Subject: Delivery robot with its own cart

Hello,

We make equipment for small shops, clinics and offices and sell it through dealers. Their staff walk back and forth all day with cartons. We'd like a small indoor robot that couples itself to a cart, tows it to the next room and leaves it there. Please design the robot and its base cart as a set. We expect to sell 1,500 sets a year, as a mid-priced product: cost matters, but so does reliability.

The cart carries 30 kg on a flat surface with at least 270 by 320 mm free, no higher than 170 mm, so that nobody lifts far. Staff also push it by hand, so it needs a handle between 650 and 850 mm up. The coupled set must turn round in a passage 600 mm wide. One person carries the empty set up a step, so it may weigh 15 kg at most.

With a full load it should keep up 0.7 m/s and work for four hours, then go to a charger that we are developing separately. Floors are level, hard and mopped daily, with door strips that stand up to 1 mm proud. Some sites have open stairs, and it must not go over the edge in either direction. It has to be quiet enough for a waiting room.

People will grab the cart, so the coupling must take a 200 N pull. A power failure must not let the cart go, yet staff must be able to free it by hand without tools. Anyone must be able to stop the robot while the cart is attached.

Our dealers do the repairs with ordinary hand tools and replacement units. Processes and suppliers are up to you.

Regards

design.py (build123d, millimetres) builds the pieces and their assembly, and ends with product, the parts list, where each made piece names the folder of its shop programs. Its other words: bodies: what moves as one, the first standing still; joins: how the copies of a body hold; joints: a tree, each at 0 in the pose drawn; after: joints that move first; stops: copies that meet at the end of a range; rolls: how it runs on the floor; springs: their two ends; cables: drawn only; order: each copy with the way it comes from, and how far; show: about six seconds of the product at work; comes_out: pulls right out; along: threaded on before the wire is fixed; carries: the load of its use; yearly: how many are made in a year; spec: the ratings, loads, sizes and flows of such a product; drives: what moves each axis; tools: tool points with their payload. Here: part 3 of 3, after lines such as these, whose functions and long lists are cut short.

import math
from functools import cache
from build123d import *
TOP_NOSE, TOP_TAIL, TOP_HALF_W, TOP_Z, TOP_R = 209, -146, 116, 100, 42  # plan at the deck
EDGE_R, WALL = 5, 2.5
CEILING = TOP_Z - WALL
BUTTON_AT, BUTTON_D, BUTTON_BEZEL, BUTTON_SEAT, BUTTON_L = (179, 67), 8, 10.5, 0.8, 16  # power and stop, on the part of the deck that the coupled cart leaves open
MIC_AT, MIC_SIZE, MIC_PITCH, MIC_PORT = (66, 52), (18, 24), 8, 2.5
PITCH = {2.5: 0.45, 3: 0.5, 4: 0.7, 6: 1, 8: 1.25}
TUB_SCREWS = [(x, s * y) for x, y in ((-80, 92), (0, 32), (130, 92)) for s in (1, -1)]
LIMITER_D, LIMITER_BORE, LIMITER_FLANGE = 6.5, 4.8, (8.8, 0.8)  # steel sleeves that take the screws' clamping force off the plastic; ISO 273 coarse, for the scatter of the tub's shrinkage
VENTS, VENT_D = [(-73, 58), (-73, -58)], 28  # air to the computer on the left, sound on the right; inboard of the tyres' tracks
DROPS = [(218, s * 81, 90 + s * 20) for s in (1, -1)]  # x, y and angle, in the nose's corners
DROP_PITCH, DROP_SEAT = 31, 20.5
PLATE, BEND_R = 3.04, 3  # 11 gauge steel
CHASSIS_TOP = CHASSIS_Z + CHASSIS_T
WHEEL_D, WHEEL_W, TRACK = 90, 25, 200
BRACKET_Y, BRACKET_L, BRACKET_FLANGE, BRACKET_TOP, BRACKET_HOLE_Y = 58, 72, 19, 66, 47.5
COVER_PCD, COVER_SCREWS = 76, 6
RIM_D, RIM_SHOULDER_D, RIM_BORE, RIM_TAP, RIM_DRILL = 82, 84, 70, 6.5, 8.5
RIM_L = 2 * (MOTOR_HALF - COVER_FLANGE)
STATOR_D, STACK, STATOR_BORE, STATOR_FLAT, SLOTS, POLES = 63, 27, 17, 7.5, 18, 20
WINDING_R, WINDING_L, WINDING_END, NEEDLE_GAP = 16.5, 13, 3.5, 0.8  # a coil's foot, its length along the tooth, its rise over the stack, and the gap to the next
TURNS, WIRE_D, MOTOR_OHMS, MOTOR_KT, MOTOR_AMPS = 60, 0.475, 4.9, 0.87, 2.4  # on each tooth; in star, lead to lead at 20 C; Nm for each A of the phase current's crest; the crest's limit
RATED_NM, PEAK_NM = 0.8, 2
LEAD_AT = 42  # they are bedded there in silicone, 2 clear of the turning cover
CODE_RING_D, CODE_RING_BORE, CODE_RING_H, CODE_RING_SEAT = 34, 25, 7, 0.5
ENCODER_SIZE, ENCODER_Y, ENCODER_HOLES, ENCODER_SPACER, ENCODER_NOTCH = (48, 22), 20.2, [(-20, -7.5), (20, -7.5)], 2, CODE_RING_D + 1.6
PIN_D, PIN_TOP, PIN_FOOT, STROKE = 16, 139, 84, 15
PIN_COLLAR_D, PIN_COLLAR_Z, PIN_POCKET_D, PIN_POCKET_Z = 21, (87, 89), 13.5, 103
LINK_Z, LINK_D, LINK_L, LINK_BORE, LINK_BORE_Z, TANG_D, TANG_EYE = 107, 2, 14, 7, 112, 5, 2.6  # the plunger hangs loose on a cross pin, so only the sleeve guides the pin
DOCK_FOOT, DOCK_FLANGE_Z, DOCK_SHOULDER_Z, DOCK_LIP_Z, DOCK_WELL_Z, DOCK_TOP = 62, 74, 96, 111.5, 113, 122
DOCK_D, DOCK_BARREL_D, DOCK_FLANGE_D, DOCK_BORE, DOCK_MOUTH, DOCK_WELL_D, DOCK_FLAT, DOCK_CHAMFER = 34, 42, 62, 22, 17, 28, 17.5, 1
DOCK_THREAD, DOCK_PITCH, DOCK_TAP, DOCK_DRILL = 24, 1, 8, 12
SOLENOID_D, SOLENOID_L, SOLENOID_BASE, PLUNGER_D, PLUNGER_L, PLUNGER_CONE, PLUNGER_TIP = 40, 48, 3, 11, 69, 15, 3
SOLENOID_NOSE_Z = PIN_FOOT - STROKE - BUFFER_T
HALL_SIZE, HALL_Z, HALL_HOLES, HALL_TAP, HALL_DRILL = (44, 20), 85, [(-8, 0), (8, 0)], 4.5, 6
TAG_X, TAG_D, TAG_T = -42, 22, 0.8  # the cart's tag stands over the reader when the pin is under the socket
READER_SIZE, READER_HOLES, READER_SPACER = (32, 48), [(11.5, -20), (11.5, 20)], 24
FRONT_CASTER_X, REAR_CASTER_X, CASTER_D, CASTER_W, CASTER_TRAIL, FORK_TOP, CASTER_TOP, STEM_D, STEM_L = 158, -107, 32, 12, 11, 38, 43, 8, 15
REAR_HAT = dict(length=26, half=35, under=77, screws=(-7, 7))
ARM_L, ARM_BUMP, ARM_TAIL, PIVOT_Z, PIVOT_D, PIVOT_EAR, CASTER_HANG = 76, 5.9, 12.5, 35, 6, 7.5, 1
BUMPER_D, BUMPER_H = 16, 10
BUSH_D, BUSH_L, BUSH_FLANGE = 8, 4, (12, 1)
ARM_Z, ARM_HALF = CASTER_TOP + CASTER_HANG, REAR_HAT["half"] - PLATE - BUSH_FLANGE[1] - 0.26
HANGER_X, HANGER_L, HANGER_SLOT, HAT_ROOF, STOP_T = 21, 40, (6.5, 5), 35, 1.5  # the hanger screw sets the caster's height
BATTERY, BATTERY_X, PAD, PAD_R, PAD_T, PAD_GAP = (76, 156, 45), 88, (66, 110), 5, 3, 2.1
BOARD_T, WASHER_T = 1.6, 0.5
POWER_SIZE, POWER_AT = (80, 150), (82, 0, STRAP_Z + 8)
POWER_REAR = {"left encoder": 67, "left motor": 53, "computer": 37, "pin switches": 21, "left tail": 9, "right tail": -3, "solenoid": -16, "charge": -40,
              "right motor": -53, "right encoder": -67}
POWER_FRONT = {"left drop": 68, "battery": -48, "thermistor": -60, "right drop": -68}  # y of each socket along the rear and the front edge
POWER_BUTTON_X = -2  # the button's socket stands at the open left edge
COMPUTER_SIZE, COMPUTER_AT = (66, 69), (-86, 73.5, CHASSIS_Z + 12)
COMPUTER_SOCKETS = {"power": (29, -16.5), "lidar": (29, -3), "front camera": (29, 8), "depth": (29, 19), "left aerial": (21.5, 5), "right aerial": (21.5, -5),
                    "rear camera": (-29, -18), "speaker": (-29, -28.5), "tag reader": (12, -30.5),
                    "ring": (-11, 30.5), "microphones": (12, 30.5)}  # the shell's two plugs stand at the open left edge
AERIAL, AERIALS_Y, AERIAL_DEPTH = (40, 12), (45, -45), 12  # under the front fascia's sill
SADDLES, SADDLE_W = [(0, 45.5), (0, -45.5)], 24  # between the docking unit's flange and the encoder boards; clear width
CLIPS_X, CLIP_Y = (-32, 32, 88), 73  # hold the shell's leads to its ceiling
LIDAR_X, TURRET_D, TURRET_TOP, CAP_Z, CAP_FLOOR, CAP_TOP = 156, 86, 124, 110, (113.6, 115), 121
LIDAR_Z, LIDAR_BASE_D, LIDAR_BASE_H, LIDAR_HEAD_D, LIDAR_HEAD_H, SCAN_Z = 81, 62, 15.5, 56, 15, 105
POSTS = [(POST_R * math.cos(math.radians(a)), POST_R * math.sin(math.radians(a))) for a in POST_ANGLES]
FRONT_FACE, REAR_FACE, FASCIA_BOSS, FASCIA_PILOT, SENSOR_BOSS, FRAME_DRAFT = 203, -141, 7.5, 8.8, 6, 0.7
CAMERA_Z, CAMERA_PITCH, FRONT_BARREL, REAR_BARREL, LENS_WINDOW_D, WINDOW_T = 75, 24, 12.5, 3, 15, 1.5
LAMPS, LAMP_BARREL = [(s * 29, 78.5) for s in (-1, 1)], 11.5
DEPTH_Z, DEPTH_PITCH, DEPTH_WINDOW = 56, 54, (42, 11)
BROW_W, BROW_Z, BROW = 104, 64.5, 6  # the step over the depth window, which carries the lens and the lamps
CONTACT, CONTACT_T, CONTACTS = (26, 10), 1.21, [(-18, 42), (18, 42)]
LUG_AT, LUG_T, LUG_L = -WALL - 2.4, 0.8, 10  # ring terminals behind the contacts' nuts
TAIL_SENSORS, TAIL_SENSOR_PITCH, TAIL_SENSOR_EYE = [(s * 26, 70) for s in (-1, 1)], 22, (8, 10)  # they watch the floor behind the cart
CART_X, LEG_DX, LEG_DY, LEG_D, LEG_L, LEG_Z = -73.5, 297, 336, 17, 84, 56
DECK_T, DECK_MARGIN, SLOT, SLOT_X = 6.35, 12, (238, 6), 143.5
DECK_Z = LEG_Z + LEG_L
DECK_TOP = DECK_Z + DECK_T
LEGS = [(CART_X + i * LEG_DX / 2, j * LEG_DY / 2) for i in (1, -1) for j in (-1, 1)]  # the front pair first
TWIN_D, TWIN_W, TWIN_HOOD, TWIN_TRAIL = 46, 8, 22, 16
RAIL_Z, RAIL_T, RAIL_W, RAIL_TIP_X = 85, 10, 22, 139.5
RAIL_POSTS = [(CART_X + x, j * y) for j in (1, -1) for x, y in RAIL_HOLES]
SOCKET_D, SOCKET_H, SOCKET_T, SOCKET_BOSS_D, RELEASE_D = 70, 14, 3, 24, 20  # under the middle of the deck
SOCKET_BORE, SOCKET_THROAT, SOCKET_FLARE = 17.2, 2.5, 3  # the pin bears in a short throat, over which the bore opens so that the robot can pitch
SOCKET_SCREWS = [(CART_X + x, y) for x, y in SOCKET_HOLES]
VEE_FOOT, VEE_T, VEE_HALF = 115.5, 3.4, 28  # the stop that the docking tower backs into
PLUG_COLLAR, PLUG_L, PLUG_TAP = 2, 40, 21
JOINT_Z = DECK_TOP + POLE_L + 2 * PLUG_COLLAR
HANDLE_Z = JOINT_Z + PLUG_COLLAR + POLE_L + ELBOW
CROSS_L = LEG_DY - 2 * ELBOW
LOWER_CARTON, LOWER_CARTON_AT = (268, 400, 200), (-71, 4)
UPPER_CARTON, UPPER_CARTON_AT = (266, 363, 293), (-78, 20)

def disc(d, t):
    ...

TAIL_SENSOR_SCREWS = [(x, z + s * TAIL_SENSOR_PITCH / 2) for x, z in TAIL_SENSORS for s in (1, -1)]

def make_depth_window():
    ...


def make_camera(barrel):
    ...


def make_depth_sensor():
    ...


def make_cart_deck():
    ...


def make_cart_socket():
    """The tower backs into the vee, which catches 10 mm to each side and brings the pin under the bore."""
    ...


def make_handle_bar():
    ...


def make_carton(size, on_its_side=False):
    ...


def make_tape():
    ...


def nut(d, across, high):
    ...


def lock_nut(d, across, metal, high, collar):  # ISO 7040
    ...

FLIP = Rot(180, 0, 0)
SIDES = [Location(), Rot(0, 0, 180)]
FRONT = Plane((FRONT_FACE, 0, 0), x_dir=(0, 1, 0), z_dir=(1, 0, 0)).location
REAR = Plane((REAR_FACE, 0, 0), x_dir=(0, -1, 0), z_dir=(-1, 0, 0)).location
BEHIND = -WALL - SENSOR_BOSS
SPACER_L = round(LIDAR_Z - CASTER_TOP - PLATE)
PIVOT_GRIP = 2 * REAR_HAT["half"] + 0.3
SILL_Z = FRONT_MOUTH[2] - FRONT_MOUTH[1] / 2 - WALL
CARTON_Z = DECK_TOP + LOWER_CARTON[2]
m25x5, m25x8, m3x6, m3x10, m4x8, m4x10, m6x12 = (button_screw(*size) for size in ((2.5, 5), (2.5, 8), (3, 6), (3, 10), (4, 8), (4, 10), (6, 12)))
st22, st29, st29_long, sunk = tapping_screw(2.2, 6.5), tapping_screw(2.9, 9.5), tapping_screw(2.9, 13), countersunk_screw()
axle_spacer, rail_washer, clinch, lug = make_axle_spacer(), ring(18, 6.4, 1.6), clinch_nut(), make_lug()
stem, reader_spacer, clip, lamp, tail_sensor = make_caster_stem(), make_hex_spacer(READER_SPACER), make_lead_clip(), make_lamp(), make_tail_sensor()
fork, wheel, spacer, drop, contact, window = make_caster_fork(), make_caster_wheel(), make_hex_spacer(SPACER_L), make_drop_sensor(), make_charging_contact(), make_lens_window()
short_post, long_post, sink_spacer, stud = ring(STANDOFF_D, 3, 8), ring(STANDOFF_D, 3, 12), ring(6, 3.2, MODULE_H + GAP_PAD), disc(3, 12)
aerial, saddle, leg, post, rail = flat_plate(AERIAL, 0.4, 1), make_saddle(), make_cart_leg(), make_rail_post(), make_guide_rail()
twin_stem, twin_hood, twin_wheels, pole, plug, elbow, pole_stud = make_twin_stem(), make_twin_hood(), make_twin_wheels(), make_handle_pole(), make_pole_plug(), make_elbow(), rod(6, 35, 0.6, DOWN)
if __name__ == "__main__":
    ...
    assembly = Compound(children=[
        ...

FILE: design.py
        FRONT * Pos(0, CAMERA_Z, BEHIND) * make_camera(FRONT_BARREL),  # Front camera-1
        REAR * Pos(0, CAMERA_Z, BEHIND) * make_camera(REAR_BARREL),  # Rear camera-1
        FRONT * Pos(0, DEPTH_Z, BEHIND) * make_depth_sensor(),  # Depth sensor-1
        *[end * Pos(s * pitch / 2, z, BEHIND - BOARD_T) * FLIP * st22 for end, pitch, z in ((FRONT, CAMERA_PITCH, CAMERA_Z), (FRONT, DEPTH_PITCH, DEPTH_Z), (REAR, CAMERA_PITCH, CAMERA_Z)) for s in (1, -1)],  # Sensor screw
        *[end * Pos(0, CAMERA_Z, barrel - WINDOW_T) * window for end, barrel in ((FRONT, FRONT_BARREL), (REAR, REAR_BARREL))],  # Lens window
        FRONT * Pos(0, DEPTH_Z, -1) * make_depth_window(),  # Depth window-1
        *[FRONT * Pos(x, z, BROW - WALL) * lamp for x, z in LAMPS],  # Head lamp
        *[REAR * Pos(x, z, 0) * contact for x, z in CONTACTS],  # Charging contact
        *[REAR * Pos(x, z, CONTACT_T) * FLIP * stud for x, z in CONTACTS],  # Contact stud
        *[REAR * Pos(x, z, -WALL) * FLIP * nut(3, 5.5, 2.4) for x, z in CONTACTS],  # Contact nut
        *[REAR * Pos(x, z, LUG_AT) * lug for x, z in CONTACTS],  # Contact lug
        *[REAR * Pos(x, z, LUG_AT - LUG_T) * FLIP * lock_nut(3, 5.5, 2.4, 4, 0.6) for x, z in CONTACTS],  # Lug nut
        *[REAR * Pos(x, z, BEHIND) * tail_sensor for x, z in TAIL_SENSORS],  # Tail sensor
        *[REAR * Pos(x, z, BEHIND - BOARD_T) * FLIP * st22 for x, z in TAIL_SENSOR_SCREWS],  # Tail sensor screw

        Pos(0, 0, DECK_Z) * make_cart_deck(),  # Cart deck-1
        *[Pos(x, y, LEG_Z) * leg for x, y in LEGS],  # Cart leg
        *[Pos(x, y, DECK_TOP) * sunk for x, y in LEGS[:2] + RAIL_POSTS],  # Deck screw
        *[Pos(x, y, 0) * twin_stem for x, y in LEGS],  # Cart caster stem
        *[Pos(x, y, 0) * twin_hood for x, y in LEGS],  # Cart caster hood
        *[Pos(x + TWIN_TRAIL, y, TWIN_D / 2) * Rot(90, 0, 0) * twin_wheels for x, y in LEGS],  # Cart caster wheels
        *[Pos(x, y, RAIL_Z) * post for x, y in RAIL_POSTS],  # Rail post
        *[Pos(CART_X, 0, RAIL_Z) * side * rail for side in (Location(), Pos(0, 0, RAIL_T) * FLIP)],  # Guide rail
        *[Pos(x, y, RAIL_Z) * FLIP * rail_washer for x, y in RAIL_POSTS],  # Rail washer
        *[Pos(x, y, RAIL_Z - 1.6) * FLIP * m6x12 for x, y in RAIL_POSTS],  # Rail screw
        Pos(CART_X, 0, DECK_Z) * make_cart_socket(),  # Cart socket-1
        Pos(CART_X + TAG_X, 0, VEE_FOOT - TAG_T) * disc(TAG_D, TAG_T),  # Cart tag-1
        *[Pos(x, y, DECK_Z - SOCKET_T) * FLIP * m4x8 for x, y in SOCKET_SCREWS],  # Socket screw
        *[Pos(x, y, z + PLUG_COLLAR) * pole for x, y in LEGS[2:] for z in (DECK_TOP, JOINT_Z)],  # Handle pole
        *[Pos(x, y, z) * Rot(turn, 0, 0) * plug for x, y in LEGS[2:] for z, turn in ((DECK_TOP, 0), (JOINT_Z, 180), (JOINT_Z, 0))],  # Pole plug
        *[Pos(x, y, z + 35 / 2) * pole_stud for x, y in LEGS[2:] for z in (DECK_Z + DECK_T / 2, JOINT_Z)],  # Pole stud
        *[Pos(x, y, HANDLE_Z) * side * elbow for (x, y), side in zip(LEGS[2:], SIDES)],  # Handle elbow
        Pos(LEGS[2][0], CROSS_L / 2, HANDLE_Z) * Rot(90, 0, 0) * make_handle_bar(),  # Handle bar-1
        Pos(*LOWER_CARTON_AT, DECK_TOP) * make_carton(LOWER_CARTON, on_its_side=True),  # Lower carton-1
        Pos(*UPPER_CARTON_AT, CARTON_Z) * make_carton(UPPER_CARTON),  # Upper carton-1
        Pos(*UPPER_CARTON_AT, CARTON_Z + UPPER_CARTON[2]) * make_tape(),  # Carton tape-1
    ])


# ================================================================ the product
def copies(name, *numbers):
    return [f"{name}-{k}" for k in numbers]


def every(name, count):
    return copies(name, *range(1, count + 1))


def put(names, way=None, travel=20):
    names = [names] if isinstance(names, str) else names
    return {"put": names, "from": list(way), "travel": travel} if way else {"put": names}


def unit(name, steps, way, travel):
    """A sub-assembly that is built aside and then put in."""
    return [{"group": name, "steps": steps}, put("@" + name, way, travel)]


def made(name, material, finish, **more):
    return {name: {"folder": name.lower().replace(" ", "_"), "material": material, "finish": finish, **more}}


def bought(names, what, finish=None, material=None, grams=None, **more):
    told = {k: v for k, v in dict(finish=finish, material=material, grams=grams).items() if v}
    return {name: {"bought": what, **told, **more} for name in names.split(", ")}


def thread(male, d, z0, z1, pitch=None, x=0):
    return {"male": male, "d": d, "pitch": pitch or PITCH[d], "from": [x, 0, z0], "to": [x, 0, z1]}


def cable(d, colour, *corners):
    """A lead along straight runs through the corners, each rounded to a little over three diameters."""
    points = [Vector(c) for c in corners]
    ways = [(b - a).normalized() for a, b in zip(points, points[1:])]
    marks = [(points[0], ways[0])]
    for p, a, b in zip(points[1:], ways, ways[1:]):
        lead = 3.4 * d * math.tan(math.radians(a.get_angle(b)) / 2)
        marks += [(p - a * lead, a), (p + b * lead, b)]
    marks.append((points[-1], ways[-1]))
    marks = [m for m, after in zip(marks, marks[1:]) if (after[0] - m[0]).length > 0.5] + marks[-1:]
    return {"d": d, "finish": f"{colour} plastic", "through": [["frame", [round(v, 2) for v in p], [round(v, 3) for v in w]] for p, w in marks]}


def twin(d, colour, apart, *corners):
    """A feed and its return, side by side."""
    return [cable(d, c, *[Vector(p) + Vector(apart) * s / 2 for p in corners]) for c, s in ((colour, 1), ("black", -1))]


PLUG_Z, LANE_Z = POWER_AT[2] + BOARD_T + 2.5, 88.5  # height of the power board's sockets, and of the signal harness over them
CLIP_Z = CEILING - 3.3


def at_power(name, lead, depth=2):
    """The straight run into a side-entry socket of the power board."""
    y, out = (POWER_REAR[name], -1) if name in POWER_REAR else (POWER_FRONT[name], 1)
    edge = POWER_AT[0] + out * POWER_SIZE[0] / 2
    return [(edge + out * lead, y, PLUG_Z), (edge - out * depth, y, PLUG_Z)]


def at_computer(name, height):
    """The rise out of an upright socket of the computer board."""
    x, y = (a + b for a, b in zip(COMPUTER_AT, COMPUTER_SOCKETS[name]))
    return [(x, y, COMPUTER_AT[2] + BOARD_T + 2), (x, y, height)]


def signal(name, d, colour, lane, *corners):
    """From the computer up, through the left saddle in its own lane, and on to the nose. The thick leads cross under the thin ones."""
    z = LANE_Z - 3 * (d > 2)
    return cable(d, colour, *at_computer(name, z), (-18, lane, z), (15, lane, LANE_Z), *corners)


def shell_lead(name, z, lane, *corners):
    """From the computer's left edge, in a loop over the heat sink, and forward through the clips. The loop lets the shell rise clear before the plug is pulled."""
    x, y, _ = at_computer(name, z)[0]
    return cable(1.6, "white", *at_computer(name, z), (x, 46, z), (x - 14, 46, z), (x - 14, 100, z + 6), (x + 12, 100, z + 12), (x + 25, lane, CLIP_Z), *corners)


def aerial_lead(name, s, lane, *corners):
    """Round the side of the front fascia to its sill."""
    x, z = FRONT_FACE + AERIAL_DEPTH, SILL_Z - 0.8
    return signal(name, 1.2, "grey", lane, *corners, (150, s * 88, 66), (182, s * 98, 48), (206, s * 93, z), (x, s * 80, z), (x, s * (AERIALS_Y[0] + AERIAL[0] / 2 - 2), z))


def floor_leads(s, name):
    """From the drop sensor in the nose's corner and from the tail sensor to the power board."""
    (x0, y0, _), (y1, z1), x1, y = DROPS[0], TAIL_SENSORS[1], REAR_FACE - BEHIND + BOARD_T + 3.2, POWER_REAR[f"{name} tail"]
    return [cable(1.8, "grey", (x0, s * y0, DROP_SEAT + 6), (x0, s * y0, 36), (203, s * 99, 36), (175, s * 103, 38), (146, s * 78, 58), *at_power(f"{name} drop", 21)),
            cable(1.8, "grey", (x1, s * y1, z1 + 6), (x1, s * y1, 92), (-106, s * 37.5, 92), (-55, s * 37.5, 92), (-30, s * 37.5, LANE_Z),
                  (12, s * 37.5, LANE_Z), (24, s * 22, LANE_Z), (29, y, PLUG_Z + 2), at_power(f"{name} tail", 0)[1])]


def button_leads():
    """From the shell to the power board's left edge, in a loop beside the battery that lets the shell rise clear before the plug is pulled."""
    x, z = POWER_AT[0] + POWER_BUTTON_X, TOP_Z - BUTTON_SEAT - BUTTON_L
    return twin(1.3, "yellow", (1.4, 1.4, 1.4), (*BUTTON_AT, z + 0.7), (*BUTTON_AT, 74), (156, 102, 78), (135, 102, 34), (x, 102, 34), (x, 102, PLUG_Z), (x, POWER_SIZE[1] / 2 - 2, PLUG_Z))


def motor_leads(s, name):
    """The phase leads, from the windings through the axle and round the bracket, and the encoder's lead."""
    z, y, top = WHEEL_D / 2, POWER_REAR[f"{name} motor"], WHEEL_D / 2 + ENCODER_Y + ENCODER_SIZE[1] / 2
    return [cable(3, "black", (0, s * (BRACKET_Y + LEAD_AT), z + WINDING_R), (0, s * (BRACKET_Y + LEAD_AT), z), (0, s * 25, z), (-45, s * 39, 58), (-45, s * 52, PLUG_Z), (-20, y, PLUG_Z), at_power(f"{name} motor", 0)[1]),
            cable(1.8, "grey", (0, s * (BRACKET_Y + 3.5), top - 2), (0, s * (BRACKET_Y + 3.5), PLUG_Z + 2), (22, s * (BRACKET_Y + 3.5), PLUG_Z), *at_power(f"{name} encoder", 10))]


def wheel_unit(k, out):
    inward, first = [-v for v in out], 2 * k - 1
    bearing = lambda n: [f"Bearing outer ring-{n}", f"Bearing inner ring-{n}"]
    nuts = lambda name, n: copies(name, *range(n * (k - 1) + 1, n * k + 1))
    screws = lambda n: copies("Hub screw", *range(COVER_SCREWS * (n - 1) + 1, COVER_SCREWS * n + 1))
    return unit(f"wheel unit {k}", [
        put(f"Axle-{k}"), put(f"Motor stator-{k}", out, 40),  # its leads go through the axle with their crimp contacts; the plug's housing clicks on after the axle nut
        *unit(f"inner cover {k}", [put(f"Hub cover-{first}"), put(bearing(first), out), put(f"Encoder magnet-{k}", inward)], inward, 45),
        *unit(f"rim {k}", [put(f"Wheel rim-{k}"), put(f"Motor rotor-{k}", out, RIM_L), put(f"Tyre-{k}", out, 30)], out, 45), put(screws(first), inward),
        put(f"Wave washer-{k}", out), *unit(f"outer cover {k}", [put(f"Hub cover-{first + 1}"), put(bearing(first + 1), inward)], out, 20), put(screws(first + 1), out),
        put(f"Axle spacer-{k}", inward, 35),
        *unit(f"bracket {k}", [put(f"Motor bracket-{k}"), put(nuts("Foot nut", 4), ABOVE, 8), put(nuts("Head nut", 2), BELOW, 8), put(copies("Bracket dowel", first, first + 1), BELOW),
                               put(nuts("Encoder spacer", 2), out), put(f"Encoder board-{k}", out), put(nuts("Encoder screw", 2), out)], inward, 35),
        put(f"Axle nut-{k}", inward, 30)], ABOVE, 100)


def wheel_body(k):
    pair = (2 * k - 1, 2 * k)
    return [*(f"{name}-{k}" for name in ("Wheel rim", "Tyre", "Motor rotor", "Encoder magnet")), *copies("Hub cover", *pair), *copies("Bearing outer ring", *pair),
            *copies("Hub screw", *range(2 * COVER_SCREWS * (k - 1) + 1, 2 * COVER_SCREWS * k + 1))]


def caster(k):
    return [f"Caster {part}-{k}" for part in ("stem", "fork", "wheel")]


def hinge(name, on, at, axis):
    return {"name": name, "type": "hinge", "on": on, "moves": name, "at": list(at), "axis": list(axis)}


ABOVE, BELOW, AHEAD, ASTERN, LEFT, RIGHT = (0, 0, 1), (0, 0, -1), (1, 0, 0), (-1, 0, 0), (0, 1, 0), (0, -1, 0)
BODY_BLACK, CART_GREY = "#2b2c31 plastic", "#595a5c paint"
HUB_MOTOR = (f"frameless outer-rotor brushless motor {RIM_BORE} x {STACK}, 24 V, {RATED_NM} Nm at {RATED_NM / MOTOR_KT:.2f} A, {PEAK_NM} Nm at {MOTOR_AMPS} A, "
             f"Kt {MOTOR_KT} Nm/A, {MOTOR_OHMS} ohm line to line, {TURNS} turns of {WIRE_D} wire a tooth, magnets N42SH")
SOLENOID = f"tubular pull solenoid {SOLENOID_D} x {SOLENOID_L}, conical pole, 24 V 10 ohm 58 W at 10% duty, 16 N at {STROKE} mm, with thermal cut-out"
LIDAR_UNIT = "2D lidar with its own motor and encoder, 5 V 1.5 W"
TWIN = f"twin-wheel swivel castor {TWIN_D} mm, ball-bearing swivel and wheels, M8 stem, 25 kg"
CASTER = f"swivel castor {CASTER_D} mm, ball-bearing swivel, M8 stem, 15 kg"
CART = ["Cart deck-1", "Cart socket-1", "Cart tag-1", "Handle bar-1", "Lower carton-1", "Upper carton-1", "Carton tape-1", *every("Cart leg", 4), *every("Deck screw", 6), *every("Cart caster stem", 4), *every("Rail post", 4),
        *every("Guide rail", 2), *every("Rail screw", 4), *every("Rail washer", 4), *every("Socket screw", 4), *every("Handle pole", 4), *every("Pole plug", 6), *every("Pole stud", 4), *every("Handle elbow", 2)]
THROAT_Z = DECK_Z - SOCKET_H + SOCKET_THROAT / 2
PULL_OUT, COUPLED, TOW = 300, -CART_X, 500

product = {
    "name": "Cart-towing delivery robot with base cart",
    "yearly": 1500,
    "pieces": {
        **made("Top shell", "PC-ABS", BODY_BLACK), **made("Tub", "PC-ABS", BODY_BLACK), **made("Front fascia", "PC-ABS", "#101012 plastic"), **made("Rear fascia", "PC-ABS", "#101012 plastic"),
        **made("Turret cap", "PC", "#1c1c20 plastic"), **made("Light ring", "PC", "#fff3c4 plastic"), **made("Turret disc", "acrylic", "#e3a008 plastic"),
        **made("Lens window", "acrylic", "clear"), **made("Depth window", "acrylic", "#1a0d12 plastic"), **made("Charging contact", "brass C260", "nickel"),
        **made("Chassis", "mild steel S235", "zinc steel"), **made("Motor bracket", "steel DC01", "zinc steel"), **made("Bridge", "steel DC01", "zinc steel"),
        **made("Front bracket", "steel DC01", "zinc steel"), **made("Rear bracket", "steel DC01", "zinc steel"), **made("Battery strap", "steel DC01", "zinc steel"),
        **made("Caster arm", "steel DC01", "zinc steel", threads=[thread(False, 4, ARM_Z, ARM_Z + PLATE, x=HANGER_X)]), **made("Wheel arch", "PC-ABS", BODY_BLACK),
        **made("Battery pad", "foam", "black foam"), **made("Caster spring", "stainless steel 304", "stainless steel"),
        **made("Axle", "free-cutting steel 11SMnPb30", "blackened steel"), **made("Axle spacer", "free-cutting steel 11SMnPb30", "blackened steel"),
        **made("Wheel rim", "mild steel S235", "blackened steel"), **made("Hub cover", "aluminium 6061-T6", "aluminium"), **made("Tyre", "rubber EPDM", "#47484a rubber"),
        **made("Dock housing", "aluminium 6061-T6", "black anodised aluminium", threads=[thread(False, DOCK_THREAD, DOCK_FOOT, DOCK_FOOT + DOCK_TAP, DOCK_PITCH)]),
        **made("Dock sleeve", "acetal (POM)", "white plastic"), **made("Dock pin", "stainless steel 303", "stainless steel"), **made("Pin spring", "stainless steel 304", "stainless steel"),
        **made("Pin buffer", "rubber NR", "black rubber"), **made("Pin wiper", "felt", "grey felt"), **made("Heat sink", "aluminium 6063-T6", "black anodised aluminium"),
        **made("Power board", "FR4", "green"), **made("Computer board", "FR4", "green"), **made("Encoder board", "FR4", "green"), **made("Pin switch board", "FR4", "green"), **made("Light board", "FR4", "white"),
        **made("Cart deck", "aluminium 5052-H32", CART_GREY), **made("Cart leg", "aluminium 6061-T6", CART_GREY), **made("Rail post", "aluminium 6061-T6", CART_GREY),
        **made("Guide rail", "acetal (POM)", "#505154 plastic"), **made("Cart socket", "PA6-GF30", "black plastic"),
        **made("Handle pole", "stainless steel 304", "stainless steel"), **made("Handle bar", "stainless steel 304", "stainless steel"), **made("Pole plug", "aluminium 6061-T6", "aluminium"),

        **bought("Tub screw, Arch screw, Bridge screw, Caster bracket screw, Strap screw, Socket screw", "ISO7380 M4x8"),
        **bought("Hanger screw", f"ISO7380 M4x{HANGER_L}"), **bought("Hanger nut", "ISO4035 M4"), **bought("Hanger washer", "ISO7089 M4"),
        **bought("Bracket screw, Dock screw", "ISO7380 M4x10"), **bought("Foot nut, Head nut, Dock nut", "CLINCH M4"), **bought("Axle nut", "ISO10511 M12x1"), **bought("Lug nut", "ISO10511 M3"),
        **bought("Contact lug", "crimp ring terminal M3, 1 mm2", "tin", "copper", 0.4),
        **bought("Power board screw, Computer screw, Speaker screw, Reader screw", "ISO7380 M3x6"), **bought("Lidar screw", "ISO7380 M3x8"), **bought("Sink screw", "ISO7380 M3x10"),
        **bought("Hub screw, Encoder screw", "ISO7380 M2.5x8"), **bought("Small board screw", "ISO7380 M2.5x5"), **bought("Rail screw", "ISO7380 M6x12"), **bought("Deck screw", "ISO10642 M6x16", "blackened steel"),
        **bought("Shell screw, Turret screw, Fascia screw", "TAPPING 2.9x13"), **bought("Drop sensor screw", "TAPPING 2.9x9.5"), **bought("Sensor screw, Tail sensor screw", "TAPPING 2.2x6.5"),
        **bought("Button nut", "ISO4035 M8x0.75"), **bought("Caster nut", "ISO7040 M8"), **bought("Contact nut", "ISO4032 M3"), **bought("Contact stud", "STUD M3x12"), **bought("Pole stud", "ROD M6x35"),
        **bought("Bracket dowel", "ISO2338 3x6"), **bought("Board washer", "NYLON M2.5"), **bought("Arm clip", "DIN6799 5"), **bought("Plunger pin", f"ISO2338 {LINK_D}x{LINK_L}"), **bought("Caster buffer", f"FOOT {BUMPER_D}x{BUMPER_H}"),
        **bought("Power board standoff", "STANDOFF M3x8"), **bought("Computer standoff", "STANDOFF M3x12"), **bought("Bearing inner ring, Bearing outer ring", "BEARING 6802"),
        **bought("Wave washer", "wave spring washer 15 x 18, 0.9 mm free", "blackened steel", "spring steel", 0.2),
        **bought("Rail washer", "large washer ISO 7093, M6", "zinc steel", "mild steel S235", 2.8), **bought("Hanger buffer", "rubber washer 3.9 x 10 x 1.5", "black rubber", "rubber NR", 0.1),
        **bought("Screw limiter", f"knurled compression limiter M4, flanged, {LIMITER_BORE} x {LIMITER_D} x {WALL}", "zinc steel", "mild steel S235", 0.6),
        **bought("Arm pin", f"headed hinge pin {PIVOT_D} x {PIVOT_GRIP:g} with ring groove", "stainless steel", "stainless steel 303", 17),
        **bought("Arm bush", f"flanged polymer plain bearing {PIVOT_D} x {BUSH_D} x {BUSH_L}", "dark grey plastic", "acetal (POM)", 0.2),
        **bought("Encoder spacer", f"nylon spacer 5 x 2.7 x {ENCODER_SPACER}", "white plastic", "PA6", 0.05),
        **bought("Reader spacer", f"hexagon spacer M3 x {READER_SPACER}, male-female", "brass", "brass C360", 5, threads=[thread(True, 3, 0, -6), thread(False, 3, READER_SPACER, READER_SPACER - 8)]),
        **bought("Sink spacer", "nylon spacer 6 x 3.2 x 4", "white plastic", "PA6", 0.1),
        **bought("Lidar spacer", f"hexagon spacer M3 x {SPACER_L}, male-female", "brass", "brass C360", 7, threads=[thread(True, 3, 0, -6), thread(False, 3, SPACER_L, SPACER_L - 8)]),
        **bought("Cable saddle", f"adhesive wire saddle {SADDLE_W} x 19", "white plastic", "PA6", 1.3), **bought("Lead clip", "adhesive cable clip 8 x 4", "white plastic", "PA6", 0.3),
        **bought("Motor stator", HUB_MOTOR, "copper", "electrical steel M270-35A", 475), **bought("Motor rotor", HUB_MOTOR, "steel", "mild steel S235", 125),
        **bought("Encoder magnet", f"radial NdFeB ring magnet {CODE_RING_D} x {CODE_RING_BORE} x {CODE_RING_H}, {POLES} poles, 1.2 T", "nickel", grams=22), **bought("Pin magnet", "ring magnet 20 x 16 x 2.5", "nickel", grams=2),
        **bought("Solenoid", SOLENOID, "zinc steel", "mild steel S235", 320, threads=[thread(True, DOCK_THREAD, 0, SOLENOID_NOSE_Z - DOCK_FOOT, DOCK_PITCH)]),
        **bought("Solenoid plunger", SOLENOID, "steel", "mild steel S235", 47),
        **bought("Caster stem", CASTER, "zinc steel", "mild steel S235", 24, threads=[thread(True, STEM_D, CASTER_TOP + 1, CASTER_TOP + STEM_L)]),
        **bought("Caster fork", CASTER, "zinc steel", "steel DC01", 22), **bought("Caster wheel", CASTER, "grey plastic", "PA6", 11),
        **bought("Battery", "lithium-ion battery pack 25.2 V 7 Ah with protection board, thermistor and fuse", "#1f4fa8 plastic", grams=1300),
        **bought("Computer module", "solder-on computer module 30 x 30 with radio, 5 V 5 W", "nickel", grams=8), **bought("Thermal pad", "thermal pad 28 x 28 x 1.5", "#9db7c9 rubber", "silicone", 2),
        **bought("Lidar base", LIDAR_UNIT, "black plastic", grams=120), **bought("Lidar head", LIDAR_UNIT, "#0c0c0e plastic", grams=60),
        **bought("Front camera", "USB colour camera module, long lens, 5 V 0.6 W", "black plastic", grams=9), **bought("Rear camera", "USB colour camera module, short lens, 5 V 0.6 W", "black plastic", grams=7),
        **bought("Depth sensor", "USB time-of-flight depth sensor module, 70 x 50 degrees, 5 V 2 W", "black plastic", grams=15), **bought("Head lamp", "LED lamp 8 mm with lead, 5 V 0.3 W", "white plastic", grams=2),
        **bought("Drop sensor", "infrared drop sensor module, 3.3 V 0.05 W", "black plastic", grams=4), **bought("Speaker", "speaker 40 mm, 8 ohm 2 W", "black plastic", grams=38),
        **bought("Tail sensor", "time-of-flight sensor module, 8 x 8 zones over 60 x 60 degrees, 15 Hz, serial output, 3.3 V 0.25 W", "black plastic", grams=3),
        **bought("Microphone array", "microphone array module with adhesive gasket, 3.3 V", "green plastic", grams=2), **bought("Aerial", "adhesive flexible antenna, 2.4 and 5 GHz", "black plastic", grams=0.5),
        **bought("Tag reader", "NFC reader module with its coil, I2C, 5 V 0.4 W", "green plastic", grams=6), **bought("Cart tag", f"self-adhesive NFC disc tag {TAG_D} mm", "white plastic", grams=0.4),
        **bought("Power button", f"sealed momentary push button switch {BUTTON_D} mm with lead, 36 V 1 A", "#3c3e44 plastic", grams=4, threads=[thread(True, BUTTON_D, 0, 4 - BUTTON_L, 0.75)]),
        **bought("Cart caster stem", TWIN, "zinc steel", "mild steel S235", 15, threads=[thread(True, 8, LEG_Z, LEG_Z + 14)]),
        **bought("Cart caster hood", TWIN, "#121214 plastic", "PA6", 22), **bought("Cart caster wheels", TWIN, "#232325 plastic", "PA6", 30),
        **bought("Handle elbow", "elbow connector for 19 x 1.2 tube", "chrome", "zinc", 60),
        **bought("Lower carton", "carton 400 x 268 x 200", "#c49c66 card", "card", 380, prop=True), **bought("Upper carton", "carton 363 x 266 x 293", "#c2a174 card", "card", 430, prop=True),
        **bought("Carton tape", "self-adhesive packing tape 48 mm", "#cfc8bf plastic", grams=2, prop=True),
    },
    "bodies": {
        "frame": ["Chassis-1"], "left wheel": wheel_body(1), "right wheel": wheel_body(2),
        "dock pin": ["Dock pin-1", "Pin magnet-1", "Solenoid plunger-1", "Plunger pin-1"], "lidar": ["Lidar head-1"],
        "front swivel": ["Caster fork-1"], "front roller": ["Caster wheel-1"], "rear swivel": ["Caster fork-2"], "rear roller": ["Caster wheel-2"],
        "rear suspension": ["Caster arm-1", "Caster spring-1", "Caster stem-2", "Caster nut-2", *every("Arm bush", 2), *[f"Hanger {part}-1" for part in ("screw", "nut", "washer", "buffer")]],
        "cart": CART, **{f"cart swivel {k}": [f"Cart caster hood-{k}"] for k in range(1, 5)}, **{f"cart wheel {k}": [f"Cart caster wheels-{k}"] for k in range(1, 5)},
    },
    # Screws and studs in metal have a dry, pre-applied locking patch, which is not listed as a join; no liquid locker is used, as it cracks PC-ABS
    "joins": [
        *[[f"{a}-{k}", f"{b}-{k}", how] for k in (1, 2) for a, b, how in (("Motor stator", "Axle", "glue"), ("Motor rotor", "Wheel rim", "glue"), ("Tyre", "Wheel rim", "glue"), ("Contact stud", "Charging contact", "press"))],
        *[[f"Encoder magnet-{k}", f"Hub cover-{2 * k - 1}", "glue"] for k in (1, 2)],
        *[[f"Bracket dowel-{k}", f"Motor bracket-{(k + 1) // 2}", "press"] for k in range(1, 5)],
        *[[f"Bearing outer ring-{k}", f"Hub cover-{k}", "glue"] for k in range(1, 5)],
        *[[f"{name}-{k}", f"Motor bracket-{1 + (k > n)}", "press"] for name, n in (("Foot nut", 4), ("Head nut", 2)) for k in range(1, 2 * n + 1)], *[[c, "Bridge-1", "press"] for c in every("Dock nut", 4)],
        *[[f"Bearing inner ring-{2 * k}", f"Axle-{k}", "glue"] for k in (1, 2)],  # retaining compound sets while the wave washer preloads the pair
        ["Dock sleeve-1", "Dock housing-1", "press"], ["Pin magnet-1", "Dock pin-1", "glue"], ["Pin buffer-1", "Solenoid-1", "glue"],
        ["Plunger pin-1", "Dock pin-1", "press"], ["Cart tag-1", "Cart socket-1", "glue"],
        *[[c, "Caster arm-1", "press"] for c in every("Arm bush", 2)], ["Hanger buffer-1", "Hanger screw-1", "press"], ["Caster buffer-1", "Rear bracket-1", "glue"],
        *[[f"Screw limiter-{k}", piece, "press"] for k, piece in enumerate(["Tub-1"] * len(TUB_SCREWS) + copies("Wheel arch", 1, 1, 2, 2), 1)],
        *[[c, "Battery strap-1", "press"] for c in every("Power board standoff", 6)], *[[c, "Chassis-1", "press"] for c in every("Computer standoff", 4)],
        ["Battery pad-1", "Chassis-1", "glue"], ["Battery pad-2", "Battery strap-1", "glue"], *[[c, "Bridge-1", "glue"] for c in every("Cable saddle", 2)],
        ["Computer module-1", "Computer board-1", "solder"], ["Thermal pad-1", "Heat sink-1", "glue"],
        ["Light ring-1", "Turret cap-1", "glue"], ["Turret disc-1", "Light ring-1", "glue"], *[[c, "Top shell-1", "glue"] for c in ("Microphone array-1", *every("Lead clip", 3))],
        *[[c, "Front fascia-1", "glue"] for c in ("Lens window-1", "Depth window-1", *every("Head lamp", 2), *every("Aerial", 2))], ["Lens window-2", "Rear fascia-1", "glue"],
        *[[f"Pole plug-{a}", f"Handle pole-{b}", "press"] for a, b in ((1, 1), (2, 1), (3, 2), (4, 3), (5, 3), (6, 4))],
        *[[f"Handle elbow-{k}", tube, "glue"] for k in (1, 2) for tube in (f"Handle pole-{2 * k}", "Handle bar-1")],
        ["Lower carton-1", "Cart deck-1", "rests"], ["Upper carton-1", "Lower carton-1", "rests"], ["Carton tape-1", "Upper carton-1", "glue"],
    ],
    "joints": [
        hinge("left wheel", "frame", (0, TRACK / 2, WHEEL_D / 2), LEFT), hinge("right wheel", "frame", (0, -TRACK / 2, WHEEL_D / 2), LEFT),
        {"name": "dock pin", "type": "slide", "on": "frame", "moves": "dock pin", "at": [0, 0, TOP_Z], "axis": ABOVE, "range": [-STROKE, 0]},
        hinge("lidar", "frame", (LIDAR_X, 0, SCAN_Z), ABOVE),
        hinge("front swivel", "frame", (FRONT_CASTER_X, 0, FORK_TOP), ABOVE), hinge("front roller", "front swivel", (FRONT_CASTER_X - CASTER_TRAIL, 0, CASTER_D / 2), LEFT),
        {**hinge("rear suspension", "frame", (REAR_CASTER_X + ARM_L, 0, PIVOT_Z), LEFT), "range": [0, ARM_BUMP]},
        hinge("rear swivel", "rear suspension", (REAR_CASTER_X, 0, FORK_TOP + CASTER_HANG), ABOVE),
        hinge("rear roller", "rear swivel", (REAR_CASTER_X - CASTER_TRAIL, 0, CASTER_D / 2 + CASTER_HANG), LEFT),
        # The cart is a vehicle of its own, between whose rails the robot drives; at COUPLED the pin rises 13 into its socket and tows it
        {"name": "cart", "type": "slide", "on": "frame", "moves": "cart", "at": [0, 0, RAIL_Z + RAIL_T / 2], "axis": AHEAD, "range": [-PULL_OUT, COUPLED], "after": {"dock pin": -STROKE}, "comes_out": True},
        *[hinge(f"cart swivel {k}", "cart", (x, y, LEG_Z - 3), ABOVE) for k, (x, y) in enumerate(LEGS, 1)],
        *[hinge(f"cart wheel {k}", f"cart swivel {k}", (x + TWIN_TRAIL, y, TWIN_D / 2), LEFT) for k, (x, y) in enumerate(LEGS, 1)],
    ],
    "stops": [{"joint": "cart", "at": COUPLED, "between": ["Cart socket-1", "Dock housing-1"]},
              {"joint": "dock pin", "at": 0, "between": ["Dock pin-1", "Dock sleeve-1"]}, {"joint": "dock pin", "at": -STROKE, "between": ["Dock pin-1", "Pin buffer-1"]},
              {"joint": "rear suspension", "at": 0, "between": ["Hanger buffer-1", "Rear bracket-1"]}, {"joint": "rear suspension", "at": ARM_BUMP, "between": ["Caster stem-2", "Caster buffer-1"]}],
    "springs": [{"copy": "Pin spring-1", "from": ["frame", [0, 0, SOLENOID_NOSE_Z]], "to": ["dock pin", [0, 0, PIN_POCKET_Z]]},
                {"copy": "Caster spring-1", "from": ["rear suspension", [REAR_CASTER_X, 0, ARM_Z + PLATE]], "to": ["frame", [REAR_CASTER_X, 0, REAR_HAT["under"]]]}],
    "rolls": {"along": AHEAD, "wheels": [["left wheel", "Tyre-1"], ["right wheel", "Tyre-2"], ["front roller", "Caster wheel-1"],
                                        *[[f"cart wheel {k}", f"Cart caster wheels-{k}"] for k in range(1, 5)]]},

    "drives": [*[{"joint": name, "by": [f"Motor stator-{k}", f"Motor rotor-{k}"], "rated": RATED_NM, "peak": PEAK_NM, "speed": 1020} for k, name in ((1, "left wheel"), (2, "right wheel"))],
               {"joint": "dock pin", "by": ["Solenoid-1", "Solenoid plunger-1"], "rated": 10, "peak": 15, "speed": 60},
               {"joint": "lidar", "by": ["Lidar base-1", "Lidar head-1"], "rated": 0.005, "peak": 0.015, "speed": 3600}],
    "tools": [{"on": "Cart deck-1", "at": [CART_X, 0, DECK_TOP], "payload_kg": 30}],
    "carries": [{"on": ["Cart deck-1"], "newtons": 300}],
    # Rails
    #   Battery, 25.2 V, 8 A at most: XT30 socket and 8 A fuse on the power board; the pack's thermistor has a lead of its own.
    #   Charge, 29.4 V, 3 A: tail contacts, VH socket, fuse, shunt, MOSFET and diode. The MOSFET is off until the controller, which the charger wakes, has found the pack neither hot, cold nor full.
    #   The divider that senses the dock also drains the diode's leakage from the bare contacts.
    #   Drive rail, 25.2 V, 8 A: behind the main MOSFET. The button turns it on; the controller holds it, and lets go once the computer has shut down (long press, or a low pack).
    #   5 V, 3 A: step-down converter on the power board, fed through a diode each by the drive rail and by the charger; a bulk capacitor damps the surge of docking. It feeds the brake relays and the computer,
    #   which feeds lidar, cameras, depth sensor, lamps, light ring, tag reader and amplifier.
    #   3.3 V, 0.4 A: one regulator on each of the two boards; controller, encoders, pin sensors, drop and tail sensors; inertial sensor and microphones.
    # Loads and inputs
    #   RUN, a watchdog's output, falls when the button is pressed, the controller hangs or the power fails. That cuts both bridges and the solenoid, and drops the brake relays.
    #   A flip-flop, which the controller can't set, keeps RUN low after a press and after power-up, until the button is pressed anew, 3 s later at the soonest.
    #   Hub motors, 0.92 A rated, 2.4 A for 2 s at most, which the controller limits: each has a DRV8313 bridge (2.5 A) with a shunt, an XH plug (3 A) and a three-core lead through the axle.
    #   A relay's resting contacts short each motor's phases, which stops the loaded cart in about 0.4 m from full speed. There is no parking brake: the robot is rated for level floors.
    #   Encoders: SPI of the controller, six-core lead each. Solenoid, 2.5 A to pull in, then pulsed to 0.6 A: resettable fuse, low-side MOSFET and flyback diode, two-core lead.
    #   Pin sensors (analogue), drop sensors, tail sensors (serial), power button: inputs of the controller, a lead each. The cart is coupled when its tag answers and the pin is right up.
    #   The right tail sensor shares the controller's BOOT0 pin, so the controller is programmed to start from flash whatever that pin's level (option bytes nSWBOOT0 = 0, nBOOT0 = 1).
    #   Stairs: coupled, the robot drives and turns only where it has seen floor under the tracks of all four cart wheels. Ahead, the depth sensor takes in the cart's width, and the
    #   drop sensors back it up: they lead the first wheel by 71 mm, enough at 0.6 m/s alone and 0.3 m/s with the full load. Astern, the tail sensors see the floor from 97 mm behind
    #   the cart's rear wheels, and its whole width from 250 mm behind them; it backs at 0.2 m/s, from which the full load stops in 35 mm.
    #   Lidar: serial port of the computer. Cameras, depth sensor: its USB ports; the lamps plug into the front camera.
    #   Light ring, microphones, speaker, tag reader, aerials: a socket each on the computer board, which talks to the controller over its supply lead.
    #   The microphones' 3.3 V plug alone has five ways, so it can't be swapped with a 5 V lead.
    "cables": [
        *motor_leads(1, "left"), *motor_leads(-1, "right"),
        *twin(2.8, "red", (0, 5, 0), (BATTERY_X + BATTERY[0] / 2, POWER_FRONT["battery"] - 6, 50), (141, POWER_FRONT["battery"] - 6, 50), *at_power("battery", 19, 9)),
        cable(1.6, "white", (BATTERY_X + BATTERY[0] / 2, -64, 50), (134, -64, 50), *at_power("thermistor", 12)),
        cable(3.5, "red", *at_computer("power", 55), *at_power("computer", 95)),
        *twin(1.6, "blue", (-2, 2, 0), (-SOLENOID_D / 2, 0, 58), (-43, 0, 58), (-43, -27.5, 70), (-43, -27.5, PLUG_Z), (12, -27.5, PLUG_Z), *at_power("solenoid", 12)),
        cable(1.6, "grey", (-DOCK_FLAT - 3.5, HALL_SIZE[0] / 2 - 2, HALL_Z), (-DOCK_FLAT - 3.5, 30, HALL_Z), (12, 30, HALL_Z), *at_power("pin switches", 12)),
        *button_leads(),
        *[cable(1.8, colour, (REAR_FACE - LUG_AT + LUG_T / 2, -x, z + LUG_L - 1), (REAR_FACE - LUG_AT + LUG_T / 2, -x, rise), (-123, -x, rise), (-123, y - 4, rise), (-90, y - 4, rise), (-60, y - 4, PLUG_Z), (15, y - 4, PLUG_Z), (28, y, PLUG_Z), (52, y, PLUG_Z))
          for (x, z), colour, rise, y in zip(CONTACTS, ("red", "black"), (61, 58), (POWER_REAR["charge"] + 2, POWER_REAR["charge"] - 2))],
        *floor_leads(1, "left"), *floor_leads(-1, "right"),
        shell_lead("ring", 78, CLIP_Y - 1.5, (CLIPS_X[-1] + 20, CLIP_Y - 1.5, CLIP_Z), (121, 36, CLIP_Z), (LIDAR_X + POSTS[3][0], POSTS[3][1], 90), (LIDAR_X + POSTS[3][0], POSTS[3][1], CAP_FLOOR[1])),
        shell_lead("microphones", 68, CLIP_Y + 1.5, (42, CLIP_Y + 1.5, CLIP_Z), (52, CLIP_Y + 1.5, 91.5), (MIC_AT[0], CLIP_Y + 1.5, 91.5), (MIC_AT[0], 66, 91.5), (MIC_AT[0], MIC_AT[1] + 6, CEILING - 3)),
        signal("lidar", 2.2, "black", 42, (LIDAR_X, 42, LANE_Z), (LIDAR_X, LIDAR_BASE_D / 2, LANE_Z)),
        signal("front camera", 2.5, "black", 47, (165, 47, LANE_Z), (189.5, 40, 74), (191, 18, CAMERA_Z - 6), (191, 5, CAMERA_Z - 6)),
        signal("depth", 2.5, "black", 52, (160, 52, LANE_Z), (181, 50, DEPTH_Z), (181, 15, DEPTH_Z), (191, 15, DEPTH_Z)),
        aerial_lead("left aerial", 1, 56, (122, 56, LANE_Z), (135, 76, LANE_Z)), aerial_lead("right aerial", -1, 54.5, (92, 54.5, LANE_Z), (104, 54.5, 91.5), (104, -59, 91.5), (130, -72, LANE_Z)),
        cable(2, "grey", *at_computer("tag reader", 89), (-71, 28, 89), (-68, 12, 91), (TAG_X - READER_SIZE[0] / 2 + 2, 12, 91)),
        *[cable(1.4, "white", (FRONT_FACE + BROW - WALL - 2, y, z), (184, y, z), (184, math.copysign(2, y), CAMERA_Z - 6), (191, math.copysign(2, y), CAMERA_Z - 6)) for y, z in LAMPS],
        cable(2.5, "black", *at_computer("rear camera", 58), (-123.1, 44, CAMERA_Z - 6), (-123.1, 28, CAMERA_Z - 6), (-129.5, 14, CAMERA_Z - 6), (-129.5, 5, CAMERA_Z - 6)),
        cable(1.8, "orange", *at_computer("speaker", 86), (-108, VENTS[1][1], 86), (*VENTS[1], 86), (*VENTS[1], CHASSIS_TOP + 19)),
    ],
    "order": [
        put("Chassis-1"), put(every("Computer standoff", 4), BELOW),
        *unit("front caster", [put("Front bracket-1"), put(caster(1), BELOW, 45), put("Caster nut-1", ABOVE)], ABOVE, 100),
        *unit("rear caster", [put("Caster arm-1"), put("Arm bush-1", LEFT), put("Arm bush-2", RIGHT), put(caster(2), BELOW, 45), put("Caster nut-2", ABOVE), put(["Hanger nut-1", "Caster spring-1"], ABOVE),
                              *unit("rear hat", [put("Rear bracket-1"), put("Caster buffer-1", BELOW, 60)], ABOVE, 70), put("Arm pin-1", LEFT, 80), put("Arm clip-1", ASTERN),
                              *unit("hanger", [put("Hanger screw-1"), put("Hanger washer-1", BELOW, 45), put("Hanger buffer-1", BELOW, 45)], ABOVE, 45)], ABOVE, 100),
        put(every("Caster bracket screw", 8), ABOVE),
        *unit("nose", [put("Front fascia-1"), put(["Lens window-1", "Depth window-1"], AHEAD, 30), put(["Front camera-1", "Depth sensor-1", *every("Head lamp", 2)], ASTERN, 30), put(every("Sensor screw", 4), ASTERN),
                       put(every("Aerial", 2), BELOW)], AHEAD, 40),
        *unit("tail", [put("Rear fascia-1"), put("Lens window-2", ASTERN, 30),
                       *[step for k in (1, 2) for step in unit(f"contact {k}", [put(f"Charging contact-{k}"), put(f"Contact stud-{k}", ASTERN)], ASTERN, 20)],
                       put(every("Contact nut", 2), AHEAD), put(every("Contact lug", 2), AHEAD), put(every("Lug nut", 2), AHEAD),
                       put(["Rear camera-1", *every("Tail sensor", 2)], AHEAD), put(copies("Sensor screw", 5, 6) + every("Tail sensor screw", 4), AHEAD)], ASTERN, 40),
        put(every("Fascia screw", 4), ASTERN), put(copies("Fascia screw", 5, 6, 7, 8), AHEAD),
        *wheel_unit(1, LEFT), *wheel_unit(2, RIGHT), put(every("Bracket screw", 8), BELOW),
        *[step for k in (1, 2) for step in unit(f"arch {k}", [put(f"Wheel arch-{k}"), put(copies("Screw limiter", 2 * k + 5, 2 * k + 6), ABOVE)], ABOVE, 90)], put(every("Arch screw", 4), ABOVE),
        *unit("docking unit", [put("Dock housing-1"), put("Pin wiper-1", BELOW, 60), put("Dock sleeve-1", BELOW, 60),
                               put(every("Board washer", 2), ASTERN), put("Pin switch board-1", ASTERN), put(every("Small board screw", 2), ASTERN),
                               *unit("bridge", [put("Bridge-1"), put(every("Dock nut", 4), BELOW)], BELOW, 20), put(every("Dock screw", 4), ABOVE),  # before the solenoid, which is wider than the bridge's hole
                               *unit("pin", [put("Dock pin-1"), put("Pin magnet-1", BELOW), put("Solenoid plunger-1", BELOW, 35), put("Plunger pin-1", LEFT)], BELOW, 80), put("Pin spring-1", BELOW, 80),
                               *unit("solenoid", [put("Solenoid-1"), put("Pin buffer-1", ABOVE)], BELOW, 45)], ABOVE, 80),
        put(every("Bridge screw", 4), ABOVE), put(every("Cable saddle", 2), ABOVE, 30),
        put(every("Reader spacer", 2), ABOVE), put("Tag reader-1", ABOVE, 30), put(every("Reader screw", 2), ABOVE),
        put("Battery pad-1", ABOVE, 30), put("Battery-1", ABOVE, 80),
        *unit("strap", [put("Battery strap-1"), put(every("Power board standoff", 6), BELOW), put("Battery pad-2", BELOW, 60)], ABOVE, 80), put(every("Strap screw", 4), ABOVE),
        put("Power board-1", ABOVE, 30), put(every("Power board screw", 6), ABOVE),
        *unit("computer", [put("Computer board-1"), put("Computer module-1", ABOVE), put(every("Sink spacer", 2), ABOVE),
                           *unit("sink", [put("Heat sink-1"), put("Thermal pad-1", BELOW)], ABOVE, 20), put(every("Sink screw", 2), BELOW)], ABOVE, 80), put(every("Computer screw", 4), ABOVE),
        put("Speaker-1", ABOVE, 80), put(every("Speaker screw", 2), ABOVE),
        put(every("Lidar spacer", 4), ABOVE), put(["Lidar base-1", "Lidar head-1"], ABOVE, 30), put(every("Lidar screw", 4), ABOVE),
        *unit("tub", [put("Tub-1"), put(every("Screw limiter", 6), BELOW), put(every("Drop sensor", 2), ABOVE, 30), put(every("Drop sensor screw", 4), ABOVE)], BELOW, 100), put(every("Tub screw", 6), BELOW),
        *unit("shell", [put("Top shell-1"),
                        # the light board's lead goes up through the post bare, and is soldered before the board is laid in
                        *unit("turret", [put("Turret cap-1"), put("Light board-1", ABOVE), put("Light ring-1", ABOVE), put("Turret disc-1", ABOVE)], ABOVE, 20),  # bonded: changed as one unit
                        put(every("Turret screw", 3), BELOW), put("Power button-1", ABOVE), put(["Button nut-1", "Microphone array-1", *every("Lead clip", 3)], BELOW, 90)], ABOVE, 130),
        put(every("Shell screw", 6), BELOW, 90),
        *unit("cart", [put("Cart deck-1"), put("Cart socket-1", BELOW), put(["Cart tag-1", *every("Socket screw", 4)], BELOW), put(every("Cart leg", 4) + every("Rail post", 4), BELOW), put(every("Deck screw", 6), ABOVE),
                       put(every("Guide rail", 2), BELOW), put(every("Rail washer", 4), BELOW), put(every("Rail screw", 4), BELOW, 30),
                       *[put([f"Cart caster {part}-{k}" for part in ("stem", "hood", "wheels")], BELOW) for k in range(1, 5)], put(copies("Pole stud", 1, 3), ABOVE, 30),
                       *[step for k in (1, 2) for step in (
                           *unit(f"lower pole {k}", [put(f"Handle pole-{2 * k - 1}"), put(f"Pole plug-{3 * k - 2}", BELOW, 45), put(f"Pole plug-{3 * k - 1}", ABOVE, 45), put(f"Pole stud-{2 * k}", ABOVE)], ABOVE, 25),
                           *unit(f"upper pole {k}", [put(f"Handle pole-{2 * k}"), put(f"Pole plug-{3 * k}", BELOW, 45)], ABOVE, 25))],
                       *unit("handle", [put("Handle bar-1"), put("Handle elbow-1", RIGHT, 25), put("Handle elbow-2", LEFT, 25)], ABOVE, 25)], ABOVE, 140),
        put("Lower carton-1", AHEAD, 320), *unit("parcel", [put("Upper carton-1"), put("Carton tape-1", ABOVE, 80)], AHEAD, 320),
    ],
    "show": [
        {"move": {"dock pin": -STROKE, "lidar": 180}, "seconds": 0.4}, {"move": {"roll": -COUPLED, "cart": COUPLED, "lidar": 540}, "seconds": 0.8},
        {"move": {"dock pin": 0, "lidar": 720}, "seconds": 0.4}, {"move": {"roll": TOW - COUPLED, "lidar": 1620}, "seconds": 2.1},
        {"move": {"dock pin": -STROKE, "lidar": 1800}, "seconds": 0.4}, {"move": {"roll": TOW + PULL_OUT, "cart": -PULL_OUT, "lidar": 2520}, "seconds": 1.6},
        {"move": {"dock pin": 0, "lidar": 2700}, "seconds": 0.4},
    ],
    "spec": {"grams": 13500,  # the robot's 10 kg, and an estimate of 3.5 kg for the cart
             "volts": 25.2, "loads": [{"on": "Dock pin-1", "newtons": 200, "way": ASTERN, "at": [0, 0, PIN_TOP - 4]},
                                      {"on": "Cart socket-1", "newtons": 200, "way": AHEAD, "at": [CART_X + SOCKET_BORE / 2, 0, THROAT_Z]}]},
}
